**Kick-off memo: remote-controlled tracked lawn mower for banks**

Road authorities, dyke boards and solar parks mow banks where walkers slip and ride-on mowers roll over. They want a machine that mows while its operator stands on safe ground with a handset.

**Work**
- Swath of 900 mm in one pass; cutting height 30 to 250 mm, set from the handset.
- Banks of 20 degrees all day, up, down and across, at 3 km/h. Pitches of 35 degrees for up to a minute, and it must hold still there.
- Rated travel power 3,000 W. Any electric travel drive runs at 48 V nominal, which our dealers may service.
- Rutted, wet ground: mean ground pressure at most 20 kPa.
- One hour at full load before refilling or recharging.

**Transport**
- It rides on a trailer bed 1,800 mm long and 1,600 mm wide, and weighs at most 500 kg.

**Safety and weather**
- Blade tips no faster than 96.5 m/s, the usual limit in mower standards.
- If the radio link drops, travel and blades stop.
- Rain, dust and clippings: control electronics protected to IP44.

**Business**
- 300 machines a year.
- Works cost at most EUR 7,000, with little money for tooling.
- We are a medium-sized farm machinery maker. We have a machine shop, press shop, sheet-metal and welding bays and a paint line. Foundries, forges, plastics and rubber moulders, platers, spring makers, and hydraulic, electrical and transmission wholesalers all deliver to us.

Please come back with a layout, the sums behind it and an open list of weak points.

## Design

**What the bank asks**

I budget 406 kg. Adding up the pieces gives nearer 445 kg, so I size everything for that: 4,365 N. On 35 degrees, with about 5% rolling drag, the tracks must pull 2,700 N; on 20 degrees, 1,710 N. The other hard case is the deck's own weight leaning sideways on its guides.

**Where the power comes from**

Two blades at an estimated 15 N m each and 3,600 rpm take 11.3 kW. With travel, an hour needs about 14 kWh. Lead batteries at 39 Wh/kg would weigh 360 kg, which leaves no machine within 500 kg. Lithium would weigh about 95 kg, but could take half the works cost. So a 13.5 kW petrol engine drives the blades mechanically.

For travel, hydraulic motors would need about 12 l/min at 150 bar, with pressure hoses flexing wherever the pump moves. I choose a 5 kW generator, four 12 V, 20 Ah lead batteries in series and two 1.5 kW motors. Only cables then cross to the tracks, and the radio commands them through a control board.

**Deck between the tracks**

A deck in front would add its 967 mm to 1,404 mm of track: 2,371 mm, too long for the trailer. Between the tracks, a 930 mm deck leaves 335 mm a side within 1,600 mm.

The tracks are bought rubber belts, 180 wide. The outer rollers stand 875 mm apart, so nominal pressure is 4,365 / (2 × 0.18 × 0.875) = 13.9 kPa. A 120 mm belt would give 20.8 kPa and fail. The middle two rollers on each side sit in a bogie that rocks 8 degrees, or 20 mm at each roller, over ruts.

Each track beam hangs on two outriggers of 4.76 and 3.04 mm plate, closed to a box near the frame, where the moment is greatest. If one carries a whole side, 2,180 N at 171 mm, the moment is 374 N m and the root sees about 70 MPa. Side force across a bank, shocks and weld fatigue have yet to be added.

**Climbing, and staying put**

The sprocket has ten teeth at 60 mm pitch, so its pitch radius is 95.5 mm. Each side needs 82 N m on 20 degrees and 129 N m on 35.

A motor gives 4.8 N m at 3,000 rpm. Through a 1:30 worm at 74% that is 105 N m at 3.6 km/h; the controllers allow about 225 N m at 80 A. A planetary gearbox would waste less, but its in-line motor would lie across the rear frame and under the control box. The worm lets the motor stand upright.

A 1:30 worm creeps when shaken, so each motor has an 8 N m spring-applied brake. Holding on 35 degrees asks 120 / 30 = 4 N m.

A flange bearing beside the sprocket takes the track's pull, so the reducer's output bearings carry just the worm's own forces and the reaction to the sprocket's overhang. At peak the pull is 225 / 0.0955 = 2,360 N, 76 mm outside that bearing. It bends the 30 mm shaft with 68 MPa, before track pretension. The shaft is 42CrMo4 with 650 MPa yield. That doesn't show its life: pretension, torque and notches must be worked out against rotating-bending fatigue before release.

**Two blades, short belts**

One 900 mm blade at engine speed would reach 170 m/s. Two of 460 mm reach 87 m/s at 3,600 rpm without any gearing. Their spindles stand 440 mm apart across, so the paths overlap by 20 mm. They are staggered 240 mm lengthwise, which leaves 41 mm between the tip circles.

An engine fixed to the frame would need belts that follow the whole lift. I put it on the deck, where centres stay fixed, and accept lifting about 128 kg. An electric clutch with a brake drives two V-belts. The generator stands 285 mm behind the crankshaft on an eight-rib belt, since it asks 5.5 kW at full output. One bolt clamps each blade by friction, so it slips on a stone.

**Raising 128 kg level**

Four bell cranks, tied in pairs by link bars, lift the deck from 20 to 280 mm of cut. Two self-locking 12 V actuators pull them. At the top the springs carry only about 30 of the deck's 1,256 N, so the cranks hold the rest: 1,226 N × 171 / 80.5 mm, shared by two, is 1,300 N each of 2,500 N rated.

Two rods guide the deck. Drag links would take knocks better but need room and more pivots; I leave them out. Long springs on the rods carry over half the deck's weight at the lowest cut.

**Fuel, electronics and moving leads**

At about 0.35 kg/kWh the engine burns 6.4 l/h at full load, so the tank holds 8 litres. Two baffles with crossed feed tubes keep a well of fuel over the tap across a bank.

A gasketed steel box behind the tank holds batteries, controllers and board. A filter fan cools it; the rectifier's fins stand outside. Engine loom, generator leads and fuel hose hang in loops long enough for 260 mm of deck travel. Actuator and lamp leads follow the side rails.

**Shapes that need few tools**

At 300 a year, the cost aim rules out moulded covers and a moulded tank. Frame, deck, tank and box are laser-cut, punched, folded or sawn steel, welded and powder coated. Their shapes are therefore mostly flat blanks, straight bends and square-cut tubes.

The 2,400 rollers, 600 idlers and 600 sprockets a year justify sand-casting patterns; machining is left to bores, bearing seats, hub faces, keyways and the wheels' treads. The 3,000 front flaps justify one rubber mould. Engine, motors, reducers, actuators, clutch, tracks and bearings are catalogue goods.

**Building and servicing it**

The frame is welded first. Rollers, tensioners, reducers, sprockets and tracks follow, then cranks and actuators, then lamp panel and bumper. The deck is built complete on a bench and comes in from below; its hangers are pinned and its springs fitted. Box, batteries, tank and lid come next, the drive motors last. A hatch under the deck gives access to clutch and cutter belts. Sprung idlers take up belt stretch.

**Check against the brief**

- Swath 900 mm: met in straight travel. If the machine crabs more than about 5 degrees across a bank, the staggered blades can leave a strip; to be tested, and if they do, they need more overlap. Cut 20 to 280 mm, set by radio: met; the handset is bought as a pair with the receiver, and has sticks for travel and cutting height and switches for blades and engine.
- 20 degrees all day at 3 km/h: the motors manage it, at 82 of 105 N m and 3.6 km/h. It is missed in the heaviest grass: blades at 30 N m leave 6 of the engine's 36 N m for the generator, and the batteries fill the gap only for a while. The operator must slow down. Before release it needs an engine that sustains 16 kW, which would also cure both shortfalls at full rating below if the estimates hold: 11.3 for the blades and 3 / 0.75 = 4 for travel, at an estimated 75% from generator to motor shafts. At that 15.3 kW the 8 litres last about 1.1 hours. One more N m at each blade would use up the 0.7 kW in hand, so blade torque has to be measured before the engine is chosen; whether it fits between the guide springs, and what its weight asks of them and the lift, has to be worked out. The model still has the 13.5 kW engine. Turning on the bank, and the engine's oil supply at a steady 20 degrees, are to be tested.
- 35 degrees for a minute: torque and brakes suffice, at 129 of 225 N m and 4 of 8 N m, if the reducer's maker confirms that torque. Grip, the engine's oil supply and tipping are to be tested. Below a grip of tan 35 degrees = 0.7 it slides, and the tracks need sharper lugs. I estimate that it rears up at about 45 degrees nose uphill, 40 with the deck raised. On rutted ground 5 degrees in hand is too little and it could roll down onto someone, so a tilt sensor beside the receiver allows anything above 25 degrees only nose downhill, climbing tail first. That way round it tips at about 58 degrees even with the deck raised, by the same estimate (centre of mass 575 mm behind the front rollers and 355 mm up), to be tilt-tested. If it gets onto such a pitch any other way round, it can only creep back to gentler ground. Without the sensor's signal the tracks stop.
- 3,000 W of travel power at 48 V: met as the motors' rating. With the blades fully loaded the engine can't sustain it, and the batteries must help.
- Ground pressure 13.9 of 20 kPa, nominal: met.
- One hour at full load: the fuel lasts about 1.25 hours by estimate, to be tested. With blades and travel both at full rating it is missed, since the batteries run down first.
- Trailer bed: met, at 1,560 of 1,800 mm long and 1,434 of 1,600 mm over the axle ends.
- Mass: met, even at 445 of 500 kg.
- Tip speed 87 of 96.5 m/s: met.
- Radio loss: the receiver has a failsafe, and drive brakes and blade brake act without current. The control board's response and the stopping times are to be tested.
- IP44: to be tested on the box.
- EUR 7,000: not costed; suppliers' prices and shop hours must be added up before release. Lead batteries, catalogue drives and folded steel serve it.

Weak points still open: each cutter belt may carry 5.7 kW, above the industrial rating of its section, so belts are wear parts until each spindle gets a belt rated for it, or two. The generator belt has only about 10% in hand at full output; its maker must confirm that, or it needs more ribs. Driving the lowered deck into a stump can bend a guide rod: the blow has to be worked out, then thicker rods or drag links chosen. Below 53 mm of cut the front flaps drag and fold; if they wear fast or let stones out in tests, they must be redesigned.

design.py (build123d, millimetres) builds the pieces and their assembly, and ends with product, the parts list, where each made piece names the folder of its shop programs. Its other words: bodies: what moves as one, the first standing still; joins: how the copies of a body hold; joints: a tree, each at 0 in the pose drawn; loops: pins that close a linkage; couples: gears, screws, belts and cables; rolls: how it runs on the floor; springs: their two ends; cables: drawn only; order: each copy with the way it comes from, and how far; show: about six seconds of the product at work; along: threaded on before the wire is fixed; bends: pressed aside as the other moves; yearly: how many are made in a year; spec: the ratings, loads, sizes and flows of such a product; drives: what moves each axis. Part 1 of 5:

FILE: design.py
"""Remote-controlled tracked slope mower, 900 mm cut. The lamps look toward -y; +x is the machine's left side."""
import math

from build123d import *


# ---------------------------------------------------------------- sheet gauges
T15, T19, T3, T5, T6, T10 = 1.52, 1.9, 3.04, 4.76, 6.35, 9.53
THIN_BEND_R, DECK_BEND_R, PLATE_BEND_R, THICK_BEND_R = 2, 3.2, 5.5, 8
CLEAR = {3: 3.4, 4: 4.5, 5: 5.5, 6: 6.6, 8: 9, 10: 11, 14: 15.5, 16: 17.5, 20: 20.5}  # holes that screws pass
WELD_PLAY, CLINCH_HOLE = 0.2, 8.7

# ---------------------------------------------------------------- main frame
RAIL, FRAME_WALL = 57.15, 3.2
RAIL_IN, FRAME_TOP = 387, 393
RAIL_OUT, RAIL_X, RAIL_Z, FRAME_BOTTOM = RAIL_IN + RAIL, RAIL_IN + RAIL / 2, FRAME_TOP - RAIL / 2, FRAME_TOP - RAIL
FRAME_FRONT, RAIL_REAR = -608, 428
FRONT_MEMBER, REAR_MEMBER = 31.75, 38.1
REAR_MEMBER_Y = (480, 670)
WELD_BOSS_D, WELD_BOSS_LEN, WELD_BOSS_HOLE = 15.875, 20, 16
OUTRIGGER_Y, OUTRIGGER_SPAN = (-312, 292), 90
OUTRIGGER_TOP = ((RAIL_OUT + T6, 372), (492, 372), (585, 324), (660, 310), (708, 255))  # passes 30 under the track's top run, which sags about 15
OUTRIGGER_TAB_W, OUTRIGGER_TAB_Z, CAP_INSET = 17, 196, 5
OUTRIGGER_PAD, OUTRIGGER_NECK, OUTRIGGER_FLOOR_LEG = (120, RAIL - 6), (477, FRAME_BOTTOM + 3), 140
DRIVE_NOSE_Z, DRIVE_NOSE_TAPER = 269, 115  # the drive plate's nose reaches down to the outrigger's floor, which backs it
CLIP_T, LAMP_CLIP_Y, LIFT_CLIP_Y = 1.6, (380, 20, -130, -320, -470), (340, 240)

# ---------------------------------------------------------------- undercarriage: rubber track 180 x 60 x 52
TRACK_X, TRACK_W, TRACK_PITCH, TRACK_LINKS = 622, 180, 60, 52
CARCASS, LUG_H, GUIDE_H, GUIDE_GAP = 16, 16, 24, 24
ROLLER_R, IDLER_R, SPROCKET_TEETH, TOOTH_H = 63, 78, 10, 14
SPROCKET_R = SPROCKET_TEETH * TRACK_PITCH / (2 * math.pi) - CARCASS / 2
ROLLER_Z = ROLLER_R + CARCASS + LUG_H
END_ROLLER_Y = (-500, 375)
BOGIE_Y, BOGIE_Z, BOGIE_ARM, BOGIE_SWING = -58, 184, 146, 8
IDLER_Y, IDLER_Z, SPROCKET_Y, SPROCKET_Z = -633, 288, 542, 345
TRACK_WHEELS = ((END_ROLLER_Y[0], ROLLER_Z, ROLLER_R), (END_ROLLER_Y[1], ROLLER_Z, ROLLER_R), (SPROCKET_Y, SPROCKET_Z, SPROCKET_R), (IDLER_Y, IDLER_Z, IDLER_R))
BEAM_HALF, BEAM_TOP, BEAM_Y, BEAM_FOOT, BEAM_ARCH = 52, 228, (-548, 423), 66, 130
BEAM_OUT = BEAM_HALF + T5
WHEEL_BEARING = (20, 47, 14)  # 6204
SPINDLE_BEARING = (25, 52, 15)  # 6205
RING_STEP, SEAT_GRIP, SHAFT_GRIP, BUSH_GRIP = 8.6, 0.02, 0.01, 0.045  # the ring that turns is pressed (N7 in a wheel, k5 on a spindle); the bushes' outsides are s7
RING_SLIP, END_PLAY = 0.01, 0.2  # the ring that stands slides (h6 on an axle, H7 in a housing), and a pair of bearings has end play
ROLLER_HALF, ROLLER_SEAT, ROLLER_WAIST, ROLLER_FLANGE_IN, WHEEL_BORE = 50, 44, 30, 32, 41
RIM_HALF, HUB_R, CAST_DRAFT = 10, 33, 1.5
SPROCKET_HUB_R, SPROCKET_HUB_HALF, SPROCKET_WINDOW_D, SPROCKET_WINDOW_R = 30, 31, 30, 56
SMALL_BUSH, LARGE_BUSH = (20, 26, 20, 32, 3), (25, 32, 25, 39, 3.5)  # bore, outside, length, flange, flange thickness
BOGIE_SLEEVE_D, CRANK_SLEEVE_D = 41.275, 34.8
BOGIE_HALF = 60.5
AXLE_D, AXLE_THREAD, AXLE_BAR, JOURNAL_D = 20, 30, 25.4, 24.88
GUIDE_TUBE, GUIDE_WALL, GUIDE_TUBE_Y = 63.5, 2.8, (-460, -250)
GUIDE_TUBE_ROOM = 0.8  # round the stock tube, in the outrigger's notch
SLIDER, SLIDER_Y = 57.15, (-548, -228)
SLIDER_Z = BEAM_TOP + GUIDE_TUBE / 2
SPACER_LEN, SPACER_D = BEAM_HALF - ROLLER_SEAT, 28
IDLER_SEAT = SLIDER / 2 - SPACER_LEN
TENSION_Y, TENSION_ROD = -150, 120

# ---------------------------------------------------------------- track drive: size 63 worm reducer, 1:30
DRIVE_X, WORM_OFFSET, WORM_RATIO = 415, 63, 30
REDUCER_HALF, HOLLOW_HALF, REDUCER_PCD, REDUCER_FLANGE_Z = 51.5, 56, 95, 95
INNER_PLATE_X, DRIVE_PLATE_X = DRIVE_X - REDUCER_HALF - T10, 515
MOTOR_W, MOTOR_CORNER, MOTOR_BODY_H, MOTOR_CAP_H, MOTOR_FLANGE_T, MOTOR_BOLT = 135, 31, 108, 54, 12, 58
MOTOR_Y, MOTOR_Z = SPROCKET_Y + WORM_OFFSET, SPROCKET_Z + REDUCER_FLANGE_Z
MOTOR_LEAD_Z = 90
FLANGE_BEARING_BOLTS, FLANGE_BEARING_H, FLANGE_BEARING_T = 117, 40.2, 13  # UCFL206
SHAFT_D, COLLAR_D, KEY_W, KEY_H, KEY_DEPTH, HUB_KEYWAY = 25, 31, 8, 7, 4, 15.8  # DIN 6885 keys
OUTER_D, OUTER_COLLAR_D, OUTER_COLLAR_W, OUTER_BLEND = 30, 37, 10, 3  # the drive shaft from the reducer outward
OUTER_KEYWAY = HUB_KEYWAY + (OUTER_D - SHAFT_D) / 2
SHAFT_X = (DRIVE_X - HOLLOW_HALF + 0.5, DRIVE_X + HOLLOW_HALF, TRACK_X - SPROCKET_HUB_HALF, TRACK_X + SPROCKET_HUB_HALF - 0.5)
DRIVE_KEYS = ((DRIVE_X, 80, SHAFT_D), (TRACK_X, 56, OUTER_D))  # middle, length, shaft
END_PLATES = {"Shaft end plate": (CLEAR[10], 40, T5), "Pin end plate": (CLEAR[8], 26, T5)}  # hole, outside, thickness
END_TAP_DEPTH, PIN_TAP_DEPTH, TAP_MOUTH, TAP_RUN_OUT = 26, 18, 0.8, 5

# ---------------------------------------------------------------- deck lift
CRANK_Y, UPRIGHT, UPRIGHT_ANGLE, ARM, ARM_ANGLE = (-535, 175), 110, 78, 220, -10
CRANK_PLATE_X = (351.2, 368.4)
HANGER_X = sum(CRANK_PLATE_X) / 2
CRANK_BOSS_R, PIN_BOSS_R, EYE_R = 18, 15, 15
PIN_D, PIN_BAR, PIVOT_D, LINK_BUSH_D, LINK_BUSH_FLANGE = 16, 15.875, 19.88, 22, 8
BAR_W, BAR_H, BAR_WALL, BAR_END = 19.05, 44.45, 2, 16
LINK_BUSH_LEN = LINK_BUSH_FLANGE + BAR_W + 1
HANGER_BUSH_D, FORK_GAP = 14, CRANK_PLATE_X[1] - CRANK_PLATE_X[0] - T6
LUG_GAP = T10 + 3  # the hanger drops freely between the deck's lugs; its bush goes in afterwards, through the inner one
BUSH_LEN, LUG_BUSH_LEN = FORK_GAP - 0.3, LUG_GAP + T6 + 0.5
LINK_X = RAIL_OUT + SMALL_BUSH[4] + 0.25 + T6 / 2
BAR_FACE_X = (CRANK_PLATE_X[0] - T6 / 2 - 0.2, LINK_X + T6 / 2 + 0.2)
PIN_X = (BAR_FACE_X[0] - LINK_BUSH_LEN - 0.2, BAR_FACE_X[1] + LINK_BUSH_LEN + 0.2)
SLEEVE_X, SLEEVE_D, SLEEVE_WALL = (CRANK_PLATE_X[1] + T6 / 2, LINK_X - T6 / 2), 25.4, 4.5
ACTUATOR_X, ACTUATOR_EYE_W = sum(SLEEVE_X) / 2, 18
SHORT_SLEEVE = (SLEEVE_X[1] - SLEEVE_X[0] - ACTUATOR_EYE_W) / 2 - 0.4
TRUNNION_Y, TRUNNION_Z, TRUNNION_T, TRUNNION_H, TRUNNION_HALF, TRUNNION_BORE, DOWEL_D, DOWEL_DEPTH = -255, 458, 15.875, 38.1, 43, 12.5, 10, 24
CHEEK_HALF, CHEEK_Y, DOWEL_GRIP, DOWEL_IN = TRUNNION_HALF + 0.5, (-20, 90), 0.03, 21
DIE_SPRING_D, DIE_SPRING_LEN = 32, (36, 48)  # as fitted: 38 and 51 free, pressed with 800 N
LUG_Y, LUG_Z = 172, 22  # from the crank's pivot, and above the deck
CUT_HEIGHT = (20, 280)
GUIDE_X, GUIDE_Y, GUIDE_ARM_Z, GUIDE_ARM_W, GUIDE_ARM_H, GUIDE_ARM_END = 289, -69, 355, 57.15, 31.75, 30
GUIDE_COLLAR_D, GUIDE_COLLAR_T, GUIDE_SLEEVE_D = 50, 4, 39.8
SPRING_SEAT = GUIDE_ARM_Z + GUIDE_ARM_H / 2 + GUIDE_COLLAR_T
SPRING_D, SPRING_WIRE, SPRING_COILS, SPRING_FREE, SPRING_TOP = 48, 4, 22, 405, 586
SPIGOT_D, SPIGOT_LEN, SPIGOT_BORE, SPIGOT_NOSE = 36, 100, 25, (3, 10)  # the spring cap's spigot inside the coils; its nose, across and along
ROD_D, ROD_THREAD, ROD_END, ROD_SCREW, TOMMY_D = 24.4, 20, 30, 10, 8  # the rod's play in its bush takes up the scatter of two weldments
ROD_BOSS_D, ROD_BOSS_H, ROD_SOCKET, SINK_D = 50, 36, 28, 22.4  # for a countersunk M10 of ISO 10642

# ---------------------------------------------------------------- deck and cutter; heights from the deck's top
DECK_Z, DECK_HALF, DECK_Y, SKIRT, FRONT_LIP, REAR_LIP = 150, 465, (-567, 400), 68, 20, 40
RIB, RIB_WALL, RIB_Y, KEEL_TIP = 31.75, 3, (-378, 332), 22
FLAPS, FLAP_W, FLAP_PITCH, FLAP_DROP, FLAP_T, FLAP_EYE = 10, 87, 92, 88, 5, 17
FLAP_SLEEVE_D, FLAP_SLEEVE_WALL, FLAP_SLEEVE_LEN, FLAP_LUG_TAIL = 11.112, 1, 88, 90
FLAP_ROD_Y, FLAP_ROD_Z, FLAP_ROD_D, FLAP_ROD_LEN = -546, -18, 7.938, 2 * DECK_HALF + 24
CURTAIN_T, CURTAIN_Z, CURTAIN_BOLT_Z, CURTAIN_BOLT_X = 5, (-72, -10), -26, (-420, -210, 0, 210, 420)
ENGINE_Y, GENERATOR_Y, SPINDLE_X, SPINDLE_STAGGER = -35, 250, 220, 120  # twin spindles
HATCH_HOLE, HATCH_D, HATCH_PCD = 160, 204, 184  # under the crankshaft, to change belts and clutch
BELT_ANGLE = math.degrees(math.atan2(SPINDLE_STAGGER, SPINDLE_X))
BLADE_LEN, BLADE_W, BLADE_Z, BLADE_EDGE, BLADE_BEVEL, BLADE_BOLT, BLADE_SPIGOT = 460, 64, -53, 120, 30, 12, 25
LIFT_RANGE = tuple(h - DECK_Z - BLADE_Z for h in CUT_HEIGHT)
HOUSING_Z, HOUSING_D, HOUSING_FLANGE_D, HOUSING_PCD, HOUSING_BORE = (-36, 12), 66, 116, 98, 46
SPINDLE_FLANGE_D, SPINDLE_FLANGE_TOP = 56.5, -39
PULLEY_R, PULLEY_HALF, PULLEY_HUB_HALF, PULLEY_HUB_D = 56, 10, 12, 33
GROOVE_W, GROOVE_DEPTH, GROOVE_ANGLE, BELT_STEP, BELT_H = 13, 14, 34, 15, 8  # ISO 4183 grooves and their pitch, for V-belts A and SPA
PK_PITCH, PK_ANGLE, PK_CREST_R, PK_ROOT_R = 3.56, 40, 0.25, 0.5  # ISO 9982 grooves for poly-V belts PK
PK_RIBS, PK_R, PK_HALF, PK_BACK, PK_DEPTH = 8, 53, 15, 2.5, 2  # the generator's drive: ribs, the pulleys' radius and half width, the belt above and below their crests
BELT_Z = (HOUSING_Z[1] + PULLEY_HUB_HALF, HOUSING_Z[1] + PULLEY_HUB_HALF + BELT_STEP)
SPINDLE_TOP = BELT_Z[1] + PULLEY_HUB_HALF - 0.5
SPINDLE_KEY = (HOUSING_Z[1] + 18.5, 36)
# Each belt has a sprung idler on its slack run. Swung back, it gives the 30 of length that passing a rim takes; swung on, it takes up 20 of stretch
TENSIONER_ARM, TENSIONER_D, TENSIONER_H, TENSIONER_ARM_T, TENSIONER_PEG, TENSIONER_SWING = 90, 48, 56, 6, (6, 17), (5, 62)
JOCKEY_R, JOCKEY_Z = 38, (6, 55)
WIDE_JOCKEY_Z = (2, JOCKEY_Z[1])  # the generator's idler carries the whole back of its belt
BELTS = {"Cutter belt": (math.hypot(SPINDLE_X, SPINDLE_STAGGER), (-66, 92), 41), "Generator belt": (GENERATOR_Y - ENGINE_Y, (-58, 86), 44)}  # centres, the arm's pivot from the driven pulley, the arm's angle
MOUNT_H, MOUNT_HALF, MOUNT_FOOT, MOUNT_Y = 127, 150, 40, (-275, 350)
MOUNT_WINDOW, MOUNT_NOTCH = (9, 154, 74), (-17, 205, 11)  # for the belt and for its guard's foot: from and to, counted from the crankshaft, and height
END_COVER_FOOT, END_COVER_BOLTS = 36, [(x, 24) for x in (-115, 115)]
MOUNT_BOLTS = [(s * (MOUNT_HALF + 24), y) for s, ys in ((1, (-257, -90, 300)), (-1, (-257, 30, 300))) for y in ys]
ENGINE_BOLTS = [(x, ENGINE_Y + y) for x in (-90, 90) for y in (-90, 90)]  # 254 mm bolt circle
GENERATOR_BOLTS = [(x, GENERATOR_Y + y) for x in (-67, 67) for y in (-30, 30)]  # outside the belt's runs
ALTERNATOR_BELT_Z, CLUTCH_ARM, CLUTCH_LEAD = 104, 86, (20, 79)
CLUTCH_DISC_Z, CLUTCH_FIELD_Z = (51, 64.6), (65, 87)
CLUTCH_PIN_D, CLUTCH_PIN_WALL, CLUTCH_PIN_Z, CLUTCH_BUSH_D, CLUTCH_TAB_Z, CLUTCH_COLLAR = 12.7, 2, 73, 22, (79, 85), (27, 83)
MOUNT_CLIPS = {"loom": (-1, 215, 80, 20), "generator": (1, 290, 50, 20), "fuel": (1, 230, 102, 10)}  # wall, y, z, bore
GUARD_HALF, GUARD_H, GUARD_FOOT, GUARD_END, GUARD_BOLT_AT = 66, 78, 26, 66, -12
COVER_HALF, COVER_H, COVER_FOOT, COVER_Y = 105, 140, 28, (160, 348)
COVER_BOLTS = [(s * (COVER_HALF + 16), y) for s in (1, -1) for y in (190, 320)]

# ---------------------------------------------------------------- front
PANEL_HALF, PANEL_TOP, PANEL_DEPTH, NOTCH_TOP, NOTCH_BOTTOM, NOTCH_Z = 308, 596, 66, 92, 64, 488
PANEL_TAB_HALF, PANEL_TAB_Z, PANEL_BOLT_X = 268, 345, (-240, -80, 80, 240)
SLOT_X, SLOT_LEN, SLOT_H, SLOT_PITCH, SLOT_Z, SLOTS = 203, 184, 16, 20, 497, 5
LAMP_SIZE, LAMP_Y, LAMP_FOOT = (160, 44, 74), -582, 12
GROMMET_HOLE, GROMMET_INSET = 10, 12
BUMPER_D, BUMPER_WALL, BUMPER_Y, BUMPER_Z, BUMPER_CORNER, BUMPER_END, BUMPER_BEND_R = 34.925, 2, -672, 420, 450, (592, -567, 445), 105
BUMPER_ARM_X, BUMPER_BOLT_SPAN = 312, 46
BUMPER_BOLT_X = [s * BUMPER_ARM_X + k * BUMPER_BOLT_SPAN / 2 for s in (1, -1) for k in (1, -1)]
LENGTH, TAIL_HALF, TAIL_ARM_X = 1560, 300, 240  # a rear bumper shields the control box
TAIL_Y = IDLER_Y - IDLER_R - CARCASS - LUG_H + LENGTH - BUMPER_D / 2

# ---------------------------------------------------------------- tank and control box
BOX_HALF, BOX_Y, BOX_TOP, LID_SLOPE, BOX_FLANGE = 336, (470, 705), 708, 8, 25
BOX_IN, BOX_FLOOR = BOX_HALF - T19, FRAME_TOP + T19
LID_LEN = (BOX_Y[1] - BOX_Y[0]) / math.cos(math.radians(LID_SLOPE))
BOX_REAR_TOP = BOX_TOP - LID_LEN * math.sin(math.radians(LID_SLOPE))
GASKET_T, LID_GAP, GASKET_HOLE, LID_SKIRT, LID_OVER, SIDE_FLANGE = 3, 2, 12, 16, 5, 15  # spacers, held in the gasket's holes, stop the lid when the foam is squeezed by a third
GASKET_EDGE, GASKET_WINDOW = (BOX_HALF - 2, 2, LID_LEN - 2), (BOX_HALF - SIDE_FLANGE, BOX_FLANGE, LID_LEN - BOX_FLANGE)  # half width, from, to
LID_SCREWS = [(x, y) for x in (-300, 0, 300) for y in (14, LID_LEN - 14)]
CONTROLS = {"Antenna": -240, "Voltmeter": -170, "Stop button": -95, "Lamp switch": 92, "Isolator": 285}
CONTROL_Y, PANEL_HOLE, GLAND_HOLE, PANEL_SEAL_T, PANEL_SEAL_GAP = 100, 22.3, 25.3, 1.5, 1.2
BOX_BOLT_X, BOX_BOLT_OFF = 212, 5
ISOLATOR_D, ISOLATOR_DEPTH, ISOLATOR_STUD = 50, 54, 11
VENTS, VENT_W, VENT_HOLE, VENT_BOLT, FLANGE_T = {"Filter fan": (-272, 455), "Vent": (272, 600)}, 110, 82, 46, 4  # air comes in low and leaves high
RECTIFIER, RECTIFIER_Z, RECTIFIER_BOLT, TERMINAL_BLOCK, TERMINAL_Z = (300, 64, 180), 545, (138, 70), (170, 16, 28), 606  # fins outside the box, terminals inside
TERMINALS = {"plus": -68, "sense": -40, "minus": -14, "phases": (16, 42, 68)}
BACK_BOLTS = {name: [(x + i * a, z + k * b) for i in (1, -1) for k in (1, -1)] for name, (x, z), (a, b) in (*((n, at, (VENT_BOLT, VENT_BOLT)) for n, at in VENTS.items()), ("Rectifier", (0, RECTIFIER_Z), RECTIFIER_BOLT))}
SIDE_GLAND = (498, 455)
LIGHT_GLAND, DECK_GLAND = (305, 418), (255, 455)
FRONT_GLANDS = [(s * x, z) for s in (1, -1) for x, z in (LIGHT_GLAND, DECK_GLAND)]
GLAND_SEALS = {"Motor gland": ((0, -3, 11), (0, 6, 4)), "Lamp gland": ((-4, 0, 5), (4, 0, 5)), "Generator gland": ((0, 5, 8), (4.3, -2.5, 8), (-4.3, -2.5, 8)), "Engine gland": ((4.7, 0, 9), (-4.7, 0, 9), (0, 6.9, 5), (0, -6.6, 4))}  # across, up, cable
TANK_Y, TANK_Z, FILLER, TAP_X = (387, 452), (490, 697), (290, 421), 120
TANK_BOLT_Y, TANK_BOLT_Z = 490, (535, 650)
DIAMOND_PITCH, DIAMOND_Z, DIAMOND, BEAD_W, BEAD_H, BEAD_GAP = 95, 583, 68, 3, 2.5, 6.2
NECK_THREAD, TAP_THREAD = 17, 12
NECK_D, NECK_H, NECK_BORE, NECK_SPIGOT, TAP_BOSS_D, TAP_BOSS_H, TAP_SPIGOT = 42, 28, 34, 38, 25, 14, 18
BAFFLE_X, BAFFLE_VENT, FEED_D, FEED_WALL, FEED_LEN, FEED_OUT = 120, 18, 12.7, 1, 240, 8  # each side of the tap
FEED_Y, FEED_Z = {1: TANK_Y[1] - 14, -1: TANK_Y[0] + 14}, TANK_Z[0] + 10
BATTERY, BATTERY_PITCH, BATTERIES, BATTERY_Y, POST_Y = (77, 181, 167), 77.4, 5, 587.5, 72
STRAP_HALF, STRAP_W, STRAP_FOOT = BATTERIES * BATTERY_PITCH / 2 + 4, 118, 26
BATTERY_Z = BOX_FLOOR + T19
PAD, PAD_GAP, FUSE_H, FUSE_STUD = (380, 90, 3), 2, 10, 22
STRAP_TOP = BATTERY_Z + BATTERY[2] + PAD_GAP + T19
STRAP_BOLTS = [(s * (STRAP_HALF + 15), y) for s in (1, -1) for y in (-32, 32)]
CONTROLLER, CONTROLLER_AT, CONTROLLER_BOLTS = (48, 160, 110), (605, 555), [(y, z) for y in (-62, 62) for z in (-42, 42)]
FLOOR_UNIT_X, FLOOR_UNIT_Y, FLOOR_UNIT_BOLT, FLOOR_UNIT = 262, 622, 24, (60, 66, 74)
MINUS_BAR, MINUS_STUDS = (50, 96, 38), {"pack": (0, 36), "left": (-12, -36), "right": (-12, -10), "rectifier": (12, -10), "service": (12, -36)}
BOARD, BOARD_X, STANDOFF = (260, 110, 1.6), -35, 12
BOARD_HOLES = [(x, y) for x in (-125, -42, 42, 125) for y in (-50, 50)]
BOARD_PLUGS = {"lift left": (-101, -48), "lift right": (-65, -48), "clutch": (-24, -48), "lamps": (-3, -48), "engine": (21, -48), "contactor": (58, -48), "supply": (104, -48),
               "stop": (106, 47), "receiver": (62, 49), "left drive": (22, 49), "right drive": (-22, 49), "switch": (-60, 49), "meter": (-76, 49), "fan": (-106, 49), "tilt": (118, 0)}
RECEIVER_X, TILT_X, RECEIVER_BOLT = 130, 172, 28  # the tilt sensor has the receiver's bolt spacing
PLUG_WAYS, PLUG_PITCH, PLUG_PEG = {"contactor": 2, "clutch": 3, "lamps": 4, "engine": 5, "lift left": 6, "lift right": 7}, 3.96, (1.45, 1.5, -3.4)  # shrouded JST VH headers; the peg's size, and its place from pin 1


def polar(r, angle):
    return r * math.cos(math.radians(angle)), r * math.sin(math.radians(angle))


TOP_PIN, ARM_END = polar(UPRIGHT, UPRIGHT_ANGLE), polar(ARM, ARM_ANGLE)
HANGER = (LUG_Y - ARM_END[0], DECK_Z + LUG_Z - RAIL_Z - ARM_END[1])
HANGER_LEN = math.hypot(*HANGER)
ACTUATOR_RUN = (TRUNNION_Y - CRANK_Y[1] - TOP_PIN[0], TRUNNION_Z - RAIL_Z - TOP_PIN[1])
ACTUATOR_LEN = math.hypot(*ACTUATOR_RUN)
ROD_SHOULDER = ACTUATOR_LEN - TRUNNION_T / 2 - DIE_SPRING_LEN[0] - 3
ROD_STUD = sum(DIE_SPRING_LEN) + TRUNNION_T + 24
SQUARE = [45, 135, 225, 315]
LOW = (Align.CENTER, Align.CENTER, Align.MIN)
HIGH = (Align.CENTER, Align.CENTER, Align.MAX)


# ================================================================ sketch helpers
def outline(*corners):
    """A face through corners (x, y), or (x, y, radius) where it is rounded."""
    points = [Vector(*c[:2]) for c in corners]
    if sum(a.cross(b).Z for a, b in zip(points, points[1:] + points[:1])) < 0:
        return outline(*corners[::-1])
    ends, edges = [], []
    for k, (at, corner) in enumerate(zip(points, corners)):
        back, on = (points[k - 1] - at).normalized(), (points[(k + 1) % len(points)] - at).normalized()
        r, half = (corner[2] if len(corner) > 2 else 0), math.radians(back.get_angle(on)) / 2
        reach = r / math.tan(half)
        ends.append((at + back * reach, at + (back + on).normalized() * (r / math.sin(half) - r) if r else None, at + on * reach))
    for (a, middle, b), following in zip(ends, ends[1:] + ends[:1]):
        if middle is not None:
            edges.append(Edge.make_three_point_arc(a, middle, b))
        if (following[0] - b).length > 1e-6:
            edges.append(Edge.make_line(b, following[0]))
    return Face(Wire(edges))


def bent(path, t, r):
    """The section of sheet t thick that lies on the left of path, with inside bend radius r."""
    points = [Vector(*p) for p in path]
    ways = [(b - a).normalized() for a, b in zip(points, points[1:])]
    near, far = [], []
    for at, before, after in zip(points, ways[:1] + ways, ways + ways[-1:]):
        turn = before.cross(after).Z
        inner = at + Vector(-before.Y - after.Y, before.X + after.X) * (t / (1 + before.dot(after)))
        radii = (0, 0) if abs(turn) < 1e-9 else (r + t, r) if turn > 0 else (r, r + t)
        near.append((at.X, at.Y, radii[0]))
        far.append((inner.X, inner.Y, radii[1]))
    return outline(*near, *far[::-1])


def hat(half, high, foot, t, r):
    """The section of a channel that stands on two feet."""
    return bent([(half + foot, t), (half, t), (half, high), (-half, high), (-half, t), (-half - foot, t)], t, r)


def wraps(wheels):
    """For a band round wheels (x, y, r), listed anticlockwise: each wheel with the angles at which the band meets and leaves it. A wheel on its back has a negative r."""
    leave = [math.degrees(math.atan2(b[1] - a[1], b[0] - a[0]) - math.acos((a[2] - b[2]) / math.dist(a[:2], b[:2]))) for a, b in zip(wheels, [*wheels[1:], wheels[0]])]
    return [(Vector(x, y), r, leave[k - 1], leave[k - 1] + (leave[k] - leave[k - 1]) % math.copysign(360, r)) for k, (x, y, r) in enumerate(wheels)]


def band(wheels, grow=0):
    """The closed line round the wheels."""
    arcs = [[at + Vector(*polar(r + grow, a)) for a in (a0, (a0 + a1) / 2, a1)] for at, r, a0, a1 in wraps(wheels)]
    return Wire([e for arc, following in zip(arcs, arcs[1:] + arcs[:1]) for e in (Edge.make_three_point_arc(*arc), Edge.make_line(arc[2], following[0]))])


def holes(d, points):
    with Locations(*points):
        Circle(d / 2, mode=Mode.SUBTRACT)


def section(profile):
    """The half section (radius, z) of a round piece, ready to revolve."""
    return Plane.XZ * outline(*profile)


def both_ends(half):
    """A profile that is the same on both sides of z = 0."""
    return [*half, *((r, -z, *rest) for r, z, *rest in half[::-1])]


def ring(outside, bore, z0, z1, edge=0.5):
    a, b = bore / 2, outside / 2
    return [(a + edge, z0), (b - edge, z0), (b, z0 + edge), (b, z1 - edge), (b - edge, z1), (a + edge, z1), (a, z1 - edge), (a, z0 + edge)]


def box_section(w, h, wall):
    with BuildSketch() as tube:
        RectangleRounded(w, h, 1.5 * wall)
        RectangleRounded(w - 2 * wall, h - 2 * wall, 0.5 * wall, mode=Mode.SUBTRACT)
    return tube.sketch


def bore(d, at, way, depth):
    """Takes a round hole out of the part in hand, from at along way."""
    add(Solid.make_cylinder(d / 2, depth, Plane(origin=at, z_dir=way)), mode=Mode.SUBTRACT)


def boss(d, at, way, length):
    add(Solid.make_cylinder(d / 2, length, Plane(origin=at, z_dir=way)))


def block(xs, ys, zs, mode=Mode.ADD, r=0):
    """A block between the given faces, with upright edges rounded to r."""
    extrude(Pos(0, 0, zs[0]) * outline(*((x, y, r) for x, y in ((xs[0], ys[0]), (xs[1], ys[0]), (xs[1], ys[1]), (xs[0], ys[1])))), amount=zs[1] - zs[0], mode=mode)


def tapped_end(d, z, inward, depth=END_TAP_DEPTH):
    """Profile points, from the end face to the axis, of a blind tapped hole with its drilled run-out."""
    core = round(d - PITCH[d] + 0.01, 1) / 2
    down = [(d / 2 + TAP_MOUTH, 0), (d / 2, TAP_MOUTH), (d / 2, depth), (core, depth), (core, depth + TAP_RUN_OUT), (0, depth + TAP_RUN_OUT + 0.36 * core)]
    return [(r, z + inward * way) for r, way in down]


def keyseat(z, length, d=SHAFT_D):
    with BuildSketch(Plane.YZ.offset(d / 2 - KEY_DEPTH)) as seat:
        with Locations((0, z)):
            SlotOverall(length, KEY_W, rotation=90)
    extrude(seat.sketch, amount=KEY_H, mode=Mode.SUBTRACT)


def keyway(z0, z1, to=HUB_KEYWAY):
    block((0, to), (-KEY_W / 2, KEY_W / 2), (z0, z1), Mode.SUBTRACT)


PITCH = {3: 0.5, 4: 0.7, 5: 0.8, 6: 1, 8: 1.25, 10: 1.5, 12: 1.75, 14: 2, 16: 2, 20: 2.5}
X, Y, Z = Vector(1, 0, 0), Vector(0, 1, 0), Vector(0, 0, 1)


# ================================================================ main frame
def make_side_rail():
    with BuildPart() as rail:
        extrude(Plane.XZ.offset(-RAIL_REAR) * box_section(RAIL, RAIL, FRAME_WALL), amount=RAIL_REAR - FRAME_FRONT - T3)
        for y in CRANK_Y:
            bore(CRANK_SLEEVE_D + WELD_PLAY, (-RAIL, y, 0), X, 2 * RAIL)
        for y in LAMP_CLIP_Y + LIFT_CLIP_Y:
            bore(3, (0, y, 0), Z, RAIL)
    return rail.part


def make_rail_cap():
    with BuildPart() as cap:
        with BuildSketch(Plane.XZ):
            RectangleRounded(RAIL, RAIL, 1.5 * FRAME_WALL)
        extrude(amount=T3 / 2, both=True)
    return cap.part


def make_front_member():
    with BuildPart() as member:
        extrude(Plane.YZ * box_section(FRONT_MEMBER, RAIL, FRAME_WALL), amount=RAIL_IN, both=True)
        for x in (*PANEL_BOLT_X, *BUMPER_BOLT_X):
            bore(WELD_BOSS_HOLE, (x, 0, 0), -Y, FRONT_MEMBER)
    return member.part


def make_rear_member():
    with BuildPart() as member:
        extrude(Plane.YZ * box_section(REAR_MEMBER, RAIL, FRAME_WALL), amount=INNER_PLATE_X, both=True)
        for x in (-BOX_BOLT_X, BOX_BOLT_X):
            bore(WELD_BOSS_HOLE, (x, BOX_BOLT_OFF, 0), Z, RAIL)
    return member.part


def make_weld_boss():  # gives a thin tube wall a full M8 thread; the weld fills its chamfer and is dressed flush
    r, low = WELD_BOSS_D / 2, -WELD_BOSS_LEN
    with BuildPart() as nut:
        revolve(section([(4, -0.5), (4.5, 0), (r - 2, 0), (r, -2), (r, low + 0.5), (r - 0.5, low), (4.5, low), (4, low + 0.5)]))
    return nut.part


def make_drive_web():  # closes the rail and carries both plates of the drive
    with BuildPart() as web:
        with BuildSketch(Plane.XZ):
            add(outline((INNER_PLATE_X, FRAME_TOP), (INNER_PLATE_X, FRAME_TOP - 100), (DRIVE_PLATE_X, FRAME_TOP - 100), (DRIVE_PLATE_X, FRAME_TOP)))
        extrude(amount=T10 / 2, both=True)
    return web.part


def make_inner_plate():  # takes a size 63 reducer, M8 on a 95 circle
    y0, y1 = RAIL_REAR + T10, REAR_MEMBER_Y[1] + REAR_MEMBER / 2 + 8
    with BuildPart() as plate:
        with BuildSketch(Plane.YZ):
            add(outline((y0, FRAME_TOP), (y0, FRAME_TOP - 100), (SPROCKET_Y + 60, FRAME_TOP - 100, 40), (y1, FRAME_BOTTOM - 8, 6), (y1, FRAME_TOP, 3)))
            holes(44, [(SPROCKET_Y, SPROCKET_Z)])
            holes(CLEAR[8], [Vector(SPROCKET_Y, SPROCKET_Z) + Vector(*polar(REDUCER_PCD / 2, a)) for a in SQUARE])
        extrude(amount=T10 / 2, both=True)
    return plate.part


def make_drive_plate():  # takes a UCFL206 flange bearing
    nose = OUTRIGGER_Y[1] + OUTRIGGER_SPAN / 2 + T5 - SPROCKET_Y
    with BuildPart() as plate:
        with BuildSketch(Plane.YZ):
            add(outline((nose, 20), (nose, DRIVE_NOSE_Z - SPROCKET_Z), (nose + DRIVE_NOSE_TAPER, -52, 40), (82, -52, 30), (82, 48, 30), (-125, 48, 20)))
            holes(OUTER_D + 12, [(0, 0)])
            holes(CLEAR[14], [(k * FLANGE_BEARING_BOLTS / 2, 0) for k in (1, -1)])
        extrude(amount=T10 / 2, both=True)
    return plate.part


OUTRIGGER_FOOT = (TRACK_X - BEAM_OUT - 0.1 - OUTRIGGER_TAB_W, OUTRIGGER_TAB_Z)


def make_outrigger_plate():
    a, b, tube = TRACK_X - BEAM_OUT - 0.1, TRACK_X + BEAM_OUT + 0.1, GUIDE_TUBE / 2 + GUIDE_TUBE_ROOM
    (root, *knees, tip), over = OUTRIGGER_TOP, BEAM_TOP + GUIDE_TUBE + GUIDE_TUBE_ROOM
    with BuildPart() as plate:
        with BuildSketch(Plane.XZ):
            add(outline(root, *((*knee, 10) for knee in knees), (*tip, 5), (tip[0], tip[1] - 15, 5), (b + OUTRIGGER_TAB_W, BEAM_TOP, 5), (b + OUTRIGGER_TAB_W, OUTRIGGER_TAB_Z, 6),
                        (b, OUTRIGGER_TAB_Z), (b, BEAM_TOP), (TRACK_X + tube, BEAM_TOP), (TRACK_X + tube, over, 3), (TRACK_X - tube, over, 3), (TRACK_X - tube, BEAM_TOP), (a, BEAM_TOP),
                        (a, OUTRIGGER_TAB_Z), (*OUTRIGGER_FOOT, 6), (*OUTRIGGER_NECK, 10), (root[0], OUTRIGGER_NECK[1])))
        extrude(amount=T5 / 2, both=True)
    return plate.part


def make_outrigger_cap():
    path = [(x - (k > 2) * CAP_INSET, z - T3 - CAP_INSET * (k < 4)) for k, (x, z) in enumerate(OUTRIGGER_TOP)]
    with BuildPart() as cap:
        extrude(Plane.XZ * bent(path, T3, DECK_BEND_R), amount=OUTRIGGER_SPAN / 2, both=True)
    return cap.part


def make_outrigger_floor():  # closes the outrigger to a box where its moment is greatest, and behind the drive plate's nose
    knee = Vector(OUTRIGGER_NECK) + Vector(2, 3)
    end = knee + (Vector(OUTRIGGER_FOOT) - Vector(OUTRIGGER_NECK)).normalized() * OUTRIGGER_FLOOR_LEG
    with BuildPart() as floor:
        extrude(Plane.XZ * bent([(OUTRIGGER_TOP[0][0], knee.Y), (knee.X, knee.Y), (end.X, end.Y)], T3, DECK_BEND_R), amount=OUTRIGGER_SPAN / 2, both=True)
    return floor.part


def make_outrigger_pad():  # leads the outrigger's moment to the rail's corners, past its thin wall
    with BuildPart() as pad:
        with BuildSketch(Plane.YZ):
            RectangleRounded(*OUTRIGGER_PAD, 4)
        extrude(amount=T6)
    return pad.part


def make_guide_arm():
    with BuildPart() as arm:
        extrude(Plane.YZ.offset(-GUIDE_ARM_END) * box_section(GUIDE_ARM_W, GUIDE_ARM_H, FRAME_WALL), amount=RAIL_IN - GUIDE_X + GUIDE_ARM_END)
        bore(GUIDE_SLEEVE_D + WELD_PLAY, (0, 0, -GUIDE_ARM_H), Z, 2 * GUIDE_ARM_H)
    return arm.part


def make_guide_sleeve():
    r, low = (LARGE_BUSH[1] - SEAT_GRIP) / 2, -GUIDE_COLLAR_T - GUIDE_ARM_H - 2
    with BuildPart() as sleeve:
        revolve(section([(r + 0.5, 0), (GUIDE_COLLAR_D / 2 - 0.5, 0), (GUIDE_COLLAR_D / 2, -0.5), (GUIDE_COLLAR_D / 2, -GUIDE_COLLAR_T), (GUIDE_SLEEVE_D / 2, -GUIDE_COLLAR_T),
                         (GUIDE_SLEEVE_D / 2, low + 0.5), (GUIDE_SLEEVE_D / 2 - 0.5, low), (r + 0.5, low), (r, low + 0.5), (r, -0.5)]))
    return sleeve.part


def make_crank_sleeve():
    with BuildPart() as sleeve:
        revolve(section(ring(CRANK_SLEEVE_D, SMALL_BUSH[1] - SEAT_GRIP, -RAIL / 2, RAIL / 2)))
    return sleeve.part


def make_trunnion_bracket():
    half, pin, (front, rear) = CHEEK_HALF + T6, TRUNNION_Z - FRAME_TOP, CHEEK_Y
    with BuildPart() as bracket:
        extrude(Plane.XZ.offset(-front) * bent([(-half, pin + 16), (-half, 0), (half, 0), (half, pin + 16)], T6, THICK_BEND_R), amount=rear - front, dir=Y)
        extrude(Plane.YZ * outline((front, -1), (rear, -1), (rear, 36, 8), (14, pin + 16, 10), (front, pin + 16, 8)), amount=half, both=True, mode=Mode.INTERSECT)
        bore(DOWEL_D + 0.3, (-half, 0, pin), X, 2 * half)
    return bracket.part


def make_tail_bumper():
    with BuildPart() as bumper:
        with BuildSketch(Plane.YZ):
            Circle(BUMPER_D / 2)
            holes(BUMPER_D - 2 * BUMPER_WALL, [(0, 0)])
        extrude(amount=TAIL_HALF, both=True)
    return bumper.part


def make_tail_arm():
    root, r = REAR_MEMBER_Y[1] + REAR_MEMBER / 2 - TAIL_Y, BUMPER_D / 2
    with BuildPart() as arm:
        with BuildSketch(Plane.YZ):
            add(outline((root, 6 - RAIL / 2), (0, 6 - RAIL / 2, 3), (0, RAIL / 2 - 6, 3), (root, RAIL / 2 - 6)))
            holes(2 * r + WELD_PLAY, [(0, 0)])
        extrude(amount=T10 / 2, both=True)
    return arm.part


# ================================================================ undercarriage
def make_beam_side():
    (front, rear), top, slot = END_ROLLER_Y, BEAM_TOP - T5, CLEAR[20] / 2
    fork = lambda y: [(y - slot, BEAM_FOOT, 2), (y - slot, ROLLER_Z + AXLE_D / 2, slot), (y + slot, ROLLER_Z + AXLE_D / 2, slot), (y + slot, BEAM_FOOT, 2)]
    with BuildPart() as side:
        with BuildSketch(Plane.YZ):
            add(outline((BEAM_Y[0], top), (front - 34, BEAM_FOOT, 12), *fork(front), (front + 70, BEAM_FOOT, 30), (BOGIE_Y - BOGIE_ARM - 60, BEAM_ARCH, 60),
                        (BOGIE_Y + BOGIE_ARM + 60, BEAM_ARCH, 60), (rear - 70, BEAM_FOOT, 30), *fork(rear), (rear + 34, BEAM_FOOT, 12), (BEAM_Y[1], top)))
            holes(BOGIE_SLEEVE_D + WELD_PLAY, [(BOGIE_Y, BOGIE_Z)])
        extrude(amount=T5 / 2, both=True)
    return side.part


def make_beam_top():
    with BuildPart() as top:
        block((-BEAM_OUT, BEAM_OUT), BEAM_Y, (-T5, 0), r=2)
    return top.part


def make_bogie_sleeve(seat=LARGE_BUSH[1]):
    with BuildPart() as sleeve:
        revolve(section(ring(BOGIE_SLEEVE_D, seat, -BEAM_OUT, BEAM_OUT)))
    return sleeve.part


def make_bogie_plate():
    drop = ROLLER_Z - BOGIE_Z
    with BuildPart() as plate:
        with BuildSketch(Plane.YZ):
            add(Face(band([(-BOGIE_ARM, drop, 25), (BOGIE_ARM, drop, 25), (0, 0, 28)])))
            add(outline((-BOGIE_ARM + 20, drop - 30), (BOGIE_ARM - 20, drop - 30), (0, -38, 50)), mode=Mode.SUBTRACT)
            holes(CLEAR[20], [(0, 0), (-BOGIE_ARM, drop), (BOGIE_ARM, drop)])
        extrude(amount=T6 / 2, both=True)
    return plate.part


def wheel_seat(seat):
    """From a wheel's through bore to the mouth of its bearing seat."""
    r, floor = (WHEEL_BEARING[1] - SEAT_GRIP) / 2, seat - WHEEL_BEARING[2] - END_PLAY / 2
    return [(WHEEL_BORE / 2, floor), (r, floor), (r, seat - 0.8), (r + 0.5, seat)]


def make_roller():
    with BuildPart() as roller:
        revolve(section(both_ends([*wheel_seat(ROLLER_SEAT), (ROLLER_R - 14, ROLLER_SEAT), (ROLLER_R - 8, ROLLER_HALF), (ROLLER_R - 1.5, ROLLER_HALF), (ROLLER_R, ROLLER_HALF - 1.5),
                                   (ROLLER_R, ROLLER_FLANGE_IN), (ROLLER_WAIST, ROLLER_FLANGE_IN - 8, 8)])))
    return roller.part


def make_idler():  # its rim runs between the track's guide teeth
    with BuildPart() as idler:
        revolve(section(both_ends([*wheel_seat(IDLER_SEAT), (HUB_R - 1, IDLER_SEAT), (HUB_R + 1, 6, 4), (IDLER_R - 16, 6, 4), (IDLER_R - 12, RIM_HALF, 3), (IDLER_R, RIM_HALF)])))
    return idler.part


def sprocket_outline():
    """Teeth that enter the holes between the track's cores."""
    tip = SPROCKET_R + TOOTH_H
    with BuildSketch() as teeth:
        Circle(SPROCKET_R)
        with PolarLocations(0, SPROCKET_TEETH):
            add(outline((SPROCKET_R - 4, -14), (tip, -6, 4), (tip, 6, 4), (SPROCKET_R - 4, 14)))
    return teeth.sketch


def sprocket_disc():
    """The toothed disc as cast, with draft from its middle plane."""
    r = SPROCKET_WINDOW_D / 2
    with BuildPart() as disc:
        extrude(sprocket_outline(), amount=RIM_HALF, taper=CAST_DRAFT)
        with PolarLocations(SPROCKET_WINDOW_R, SPROCKET_TEETH // 2, start_angle=360 / SPROCKET_TEETH):
            Cone(r, r + RIM_HALF * math.tan(math.radians(2 * CAST_DRAFT)), RIM_HALF, align=LOW, mode=Mode.SUBTRACT)
        mirror(about=Plane.XY)
    return disc.part


def make_sprocket():
    r = OUTER_D / 2
    with BuildPart() as sprocket:
        add(sprocket_disc())
        revolve(section(both_ends([(0, SPROCKET_HUB_HALF), (SPROCKET_HUB_R - 0.5, SPROCKET_HUB_HALF), (SPROCKET_HUB_R, RIM_HALF, 4), (SPROCKET_HUB_R + 6, RIM_HALF)])))
        revolve(section(both_ends([(0, SPROCKET_HUB_HALF), (r + 0.5, SPROCKET_HUB_HALF), (r, SPROCKET_HUB_HALF - 0.5)])), mode=Mode.SUBTRACT)
        keyway(-SPROCKET_HUB_HALF, SPROCKET_HUB_HALF, OUTER_KEYWAY)
    return sprocket.part


def axle(shoulder, clamped, body=AXLE_BAR):
    """An axle with M20 ends: shoulder is half its thick middle, clamped the distance to where each nut's washer bears."""
    r, end = (AXLE_D - RING_SLIP) / 2, clamped + AXLE_THREAD - 2
    with BuildPart() as shaft:
        revolve(section(both_ends([(0, end), (r - 1.6, end), (r, end - 1.6), (r, shoulder), (body / 2 - 0.3, shoulder), (body / 2, shoulder - 0.3)])))
    return shaft.part


def make_wheel_axle():
    return axle(ROLLER_SEAT - WHEEL_BEARING[2], BEAM_OUT)


def make_bogie_axle():
    return axle(ROLLER_SEAT - WHEEL_BEARING[2], BOGIE_HALF + T6)


def make_pivot_axle():
    return axle(BOGIE_HALF, BOGIE_HALF + T6, JOURNAL_D)


def make_idler_axle():
    return axle(IDLER_SEAT - WHEEL_BEARING[2], SLIDER / 2 + T6)


def spacer(outside, shaft, length):
    with BuildPart() as collar:
        revolve(section(ring(outside, shaft + 0.2, 0, length, 0.3)))
    return collar.part


def make_wheel_spacer():
    return spacer(SPACER_D, AXLE_D, SPACER_LEN)


def make_bogie_spacer():
    return spacer(SPACER_D, AXLE_D, BOGIE_HALF - ROLLER_SEAT)


def make_tension_guide():
    with BuildPart() as guide:
        extrude(Plane.XZ * box_section(GUIDE_TUBE, GUIDE_TUBE, GUIDE_WALL), amount=GUIDE_TUBE_Y[1] - GUIDE_TUBE_Y[0])
    return guide.part

def make_tension_slider():
    with BuildPart() as slider:
        extrude(Plane.XZ * box_section(SLIDER, SLIDER, FRAME_WALL), amount=SLIDER_Y[1] - SLIDER_Y[0])
    return slider.part


def make_slider_end():
    with BuildPart() as end:
        with BuildSketch(Plane.XZ):
            RectangleRounded(SLIDER - 4, SLIDER - 4, 4)
            holes(16, [(0, 0)])
        extrude(amount=T10 / 2, both=True)
    return end.part


def make_tension_bracket():
    with BuildPart() as bracket:
        with BuildSketch(Plane.XZ):
            add(outline((-42, -GUIDE_TUBE / 2), (42, -GUIDE_TUBE / 2), (22, 26, 10), (-22, 26, 10)))
            holes(CLEAR[16], [(0, 0)])
        extrude(amount=T10 / 2, both=True)
    return bracket.part


def make_idler_fork():  # the axle enters from the front, and the track's pull keeps it at the slot's end
    root, low, slot = SLIDER_Y[0] + 50 - IDLER_Y, SLIDER_Z - IDLER_Z, CLEAR[20] / 2
    with BuildPart() as fork:
        with BuildSketch(Plane.YZ):
            add(outline((-24, -27, 8), (root - 60, low - 22, 20), (root, low - 22, 4), (root, low + 22, 4), (root - 45, low + 22, 20), (20, 27, 20), (-24, 27, 8),
                        (-24, slot, 2), (AXLE_D / 2, slot, slot), (AXLE_D / 2, -slot, slot), (-24, -slot, 2)))
        extrude(amount=T6 / 2, both=True)
    return fork.part


def make_drive_shaft():  # the reducer's hub is clamped against its first shoulder; it passes the flange bearing without a step
    a, b, c, d = (x - SHAFT_X[0] for x in SHAFT_X)
    r, outer, collar, back = SHAFT_D / 2 - 0.01, OUTER_D / 2 - 0.01, OUTER_COLLAR_D / 2, c - OUTER_COLLAR_W
    with BuildPart() as shaft:
        revolve(section([*tapped_end(10, a, 1)[::-1], (r - 1, a), (r, a + 1), (r, b, 0.4), (outer - 0.5, b), (outer, b + 0.5), (outer, back, OUTER_BLEND), (collar, back), (collar, c - 0.5), (collar - 0.5, c),
                         (outer, c, 0.4), (outer, d - 1), (outer - 1, d), *tapped_end(10, d, -1)]))
        for x, length, seat in DRIVE_KEYS:
            keyseat(x - SHAFT_X[0], length, seat)
    return shaft.part


# ================================================================ deck lift
def make_crank_plate():
    with BuildPart() as plate:
        with BuildSketch(Plane.YZ):
            add(Face(band([(0, 0, CRANK_BOSS_R), (*ARM_END, EYE_R), (*TOP_PIN, PIN_BOSS_R + 1)])))
            holes(400, [Vector(*polar(50, UPRIGHT_ANGLE)) + Vector(*polar(213, UPRIGHT_ANGLE + 90))])  # clears the front member at full lift
            add(outline((28, 17, 8), (135, -3, 6), (40, 68, 8)), mode=Mode.SUBTRACT)
            holes(PIVOT_D + WELD_PLAY, [(0, 0)])
            holes(PIN_BAR + WELD_PLAY, [TOP_PIN])
            holes(10.3, [ARM_END])
        extrude(amount=T6 / 2, both=True)
    return plate.part


def make_crank_link():
    with BuildPart() as link:
        with BuildSketch(Plane.YZ):
            add(Face(band([(0, 0, CRANK_BOSS_R), (*TOP_PIN, PIN_BOSS_R + 1)])))
            holes(PIN_D + WELD_PLAY, [(0, 0), TOP_PIN])
        extrude(amount=T6 / 2, both=True)
    return link.part


def make_pivot_shaft():
    start = CRANK_PLATE_X[0] - T6 / 2
    a, b, c, d = (x - start for x in (SLEEVE_X[0], RAIL_IN - SMALL_BUSH[4] - 0.25, SLEEVE_X[1], LINK_X + T6 / 2 - 0.4))
    r, pin = PIVOT_D / 2, PIN_D / 2
    with BuildPart() as shaft:
        revolve(section([(0, 0), (r - 1, 0), (r, 1), (r, a), (12.5, a), (12.5, b), (r, b), (r, c - 0.5), (r - 0.5, c), (pin, c), (pin, d - 0.5), (pin - 0.5, d), *tapped_end(8, d, -1, PIN_TAP_DEPTH)]))
    return shaft.part


def make_top_pin():
    r, half = PIN_BAR / 2, (PIN_X[1] - PIN_X[0]) / 2
    with BuildPart() as pin:
        revolve(section(both_ends([*tapped_end(8, half, -1, PIN_TAP_DEPTH)[::-1], (r - 0.6, half), (r, half - 0.6)])))
    return pin.part


def pin_sleeve(length):
    with BuildPart() as sleeve:
        with BuildSketch():
            Circle(SLEEVE_D / 2)
            holes(SLEEVE_D - 2 * SLEEVE_WALL, [(0, 0)])
        extrude(amount=length)
    return sleeve.part


def make_long_sleeve():
    return pin_sleeve(SLEEVE_X[1] - SLEEVE_X[0])


def make_short_sleeve():
    return pin_sleeve(SHORT_SLEEVE)


def make_link_bar():
    span = CRANK_Y[1] - CRANK_Y[0]
    with BuildPart() as bar:
        extrude(Plane.XZ.offset(-span - BAR_END) * box_section(BAR_W, BAR_H, BAR_WALL), amount=span + 2 * BAR_END)
        for y in (0, span):
            bore(LINK_BUSH_D, (-BAR_W, y, 0), X, 2 * BAR_W)
    return bar.part


def make_link_bush():
    r, seat, end = PIN_D / 2, LINK_BUSH_D / 2 + 0.035, LINK_BUSH_LEN
    with BuildPart() as bush:
        revolve(section([(r + 0.5, 0), (13.5, 0), (14, 0.5), (14, LINK_BUSH_FLANGE), (seat, LINK_BUSH_FLANGE), (seat, end - 1), (seat - 0.5, end), (r + 0.5, end), (r, end - 0.5), (r, 0.5)]))
    return bush.part


def make_hanger():
    with BuildPart() as hanger:
        with BuildSketch(Plane.YZ):
            add(Face(band([(0, 0, EYE_R - 1), (HANGER_LEN, 0, EYE_R - 1)])))
            holes(HANGER_BUSH_D + 0.3, [(0, 0), (HANGER_LEN, 0)])
        extrude(amount=T10 / 2, both=True)
    return hanger.part


def make_hanger_bush():  # clamped in the fork, so that the hanger stays free
    return spacer(HANGER_BUSH_D, 10, BUSH_LEN)


def make_lug_bush():  # clamped against the outer lug, and borne by the inner one
    return spacer(HANGER_BUSH_D, 10, LUG_BUSH_LEN)


def end_plate(hole, outside, thick):
    with BuildPart() as plate:
        with BuildSketch():
            Circle(outside / 2)
            holes(hole, [(0, 0)])
        extrude(amount=thick)
    return plate.part


def make_shaft_end_plate():
    return end_plate(*END_PLATES["Shaft end plate"])


def make_pin_end_plate():
    return end_plate(*END_PLATES["Pin end plate"])


def make_trunnion():
    with BuildPart() as trunnion:
        Box(2 * TRUNNION_HALF, TRUNNION_T, TRUNNION_H)
        bore(TRUNNION_BORE, (0, -TRUNNION_T, 0), Y, 2 * TRUNNION_T)
        for s in (1, -1):
            r = (DOWEL_D - DOWEL_GRIP) / 2
            drilled = section([(0, 0), (r, 0), (r, DOWEL_DEPTH), (0, DOWEL_DEPTH + 0.3 * DOWEL_D)])
            add(Solid.revolve(drilled, 360, Axis.Z).moved(Plane(origin=(s * TRUNNION_HALF, 0, 0), z_dir=-s * X).location), mode=Mode.SUBTRACT)
    return trunnion.part


ROD_SPAN = (-T3 - ROD_SOCKET, SPRING_TOP - DECK_Z)
TOMMY_Z = ROD_SPAN[1] - SPIGOT_LEN - 12


def make_guide_rod():  # its plain foot stands deep in the boss's socket, so that the screw takes no bending; a tommy bar holds it while that is tightened
    r, n, (foot, top) = ROD_D / 2, ROD_THREAD / 2, ROD_SPAN
    high = top + ROD_END
    with BuildPart() as rod:
        revolve(section([*tapped_end(ROD_SCREW, foot, 1)[::-1], (r - 0.8, foot), (r, foot + 0.8), (r, top - 1), (r - 0.6, top), (n, top), (n, high - 1.6), (n - 1.6, high), (0, high)]))
        bore(TOMMY_D, (0, -ROD_D, TOMMY_Z), Y, 2 * ROD_D)
    return rod.part


def make_rod_boss():
    r, socket, hole, sink = ROD_BOSS_D / 2, ROD_D / 2 + 0.04, CLEAR[ROD_SCREW] / 2, SINK_D / 2
    with BuildPart() as foot:
        revolve(section([(socket, -0.8), (socket + 0.8, 0), (r, 0), (r, 1 - ROD_BOSS_H), (r - 1, -ROD_BOSS_H), (sink, -ROD_BOSS_H), (hole, sink - hole - ROD_BOSS_H), (hole, -ROD_SOCKET), (socket, -ROD_SOCKET)]))
    return foot.part


def keel(end, notch=0):
    """A bar under the deck, from a guide rod's boss to a cross rib at y = end; notch clears the rib's flat leg."""
    way = math.copysign(1, end - GUIDE_Y)
    root, tip = way * ROD_BOSS_D / 2, end - GUIDE_Y
    relief = [(tip, -RIB_WALL - 0.5), (tip - way * notch, -RIB_WALL - 0.5), (tip - way * notch, 0)] if notch else [(tip, 0)]
    with BuildPart() as bar:
        extrude(Plane.YZ * outline((root, 0), (root, 1 - ROD_BOSS_H), (tip, -KEEL_TIP), *relief), amount=T10 / 2, both=True)
    return bar.part


def make_front_keel():
    return keel(RIB_Y[0] + RIB_WALL, RIB)


def make_rear_keel():
    return keel(RIB_Y[1])


def make_cross_keel():  # from a guide rod's boss to the skirt: it holds the rod upright when the deck leans on it across a bank
    root, tip, relief = ROD_BOSS_D / 2, DECK_HALF - T3 - GUIDE_X, DECK_BEND_R + 2
    with BuildPart() as bar:
        extrude(Plane.XZ * outline((root, 0), (root, 1 - ROD_BOSS_H), (tip, -KEEL_TIP), (tip, -relief), (tip - relief, 0)), amount=T10 / 2, both=True)
    return bar.part


def make_spring_cap():  # a step centres the spring's end coil, as the bush's flange does below, and the spigot keeps the coils from buckling
    r, seat, spigot, socket, hole, (taper, nose) = SPRING_D / 2, LARGE_BUSH[3] / 2, SPIGOT_D / 2, SPIGOT_BORE / 2, CLEAR[ROD_THREAD] / 2, SPIGOT_NOSE
    with BuildPart() as cap:
        revolve(section([(hole, T5 - 0.5), (hole + 0.5, T5), (r - 0.5, T5), (r, T5 - 0.5), (r, 0), (seat, 0), (seat, -SPRING_WIRE), (spigot, spigot - seat - SPRING_WIRE),
                         (spigot, nose - SPIGOT_LEN), (spigot - taper, -SPIGOT_LEN), (socket + 0.5, -SPIGOT_LEN), (socket, 0.5 - SPIGOT_LEN), (socket, 0), (hole, 0)]))
    return cap.part


def make_lift_spring():  # the coils' envelope, at the fitted length
    with BuildPart() as spring:
        with BuildSketch():
            Circle(SPRING_D / 2)
            holes(SPRING_D - 2 * SPRING_WIRE, [(0, 0)])
        extrude(amount=SPRING_TOP - SPRING_SEAT)
    return spring.part


# ================================================================ deck and cutter
def spindle_place(s):
    """A spindle's axis on the deck's top, with x pointing away from the crankshaft."""
    return Pos(s * SPINDLE_X, ENGINE_Y + s * SPINDLE_STAGGER) * Rot(0, 0, BELT_ANGLE + 90 - 90 * s)


GUARD_BOLTS = [(GUARD_BOLT_AT, k * (GUARD_HALF + 15)) for k in (1, -1)]
HATCH_BOLTS = [polar(HATCH_PCD / 2, a + 45) for a in SQUARE]
GENERATOR_PLACE = Pos(0, GENERATOR_Y) * Rot(0, 0, 90)
END_COVERS = [Pos(0, y) * Rot(0, 0, turn) for y, turn in zip(MOUNT_Y, (180, 0))]


def jockey(belt):
    """The idler's axis, from the driven pulley's, with x pointing away from the crankshaft."""
    _, pivot, angle = BELTS[belt]
    return Vector(pivot) - Vector(*polar(TENSIONER_ARM, angle))


def tensioner_place(belt):
    """A tensioner's pivot, in the same frame; its own x runs along its arm."""
    _, pivot, angle = BELTS[belt]
    return Pos(*pivot) * Rot(0, 0, angle + 180)


def tensioner_holes(belt):
    with Locations(tensioner_place(belt)):
        Circle(CLEAR[10] / 2)
        with Locations((TENSIONER_PEG[1], 0)):
            Circle(TENSIONER_PEG[0] / 2 + 0.2)
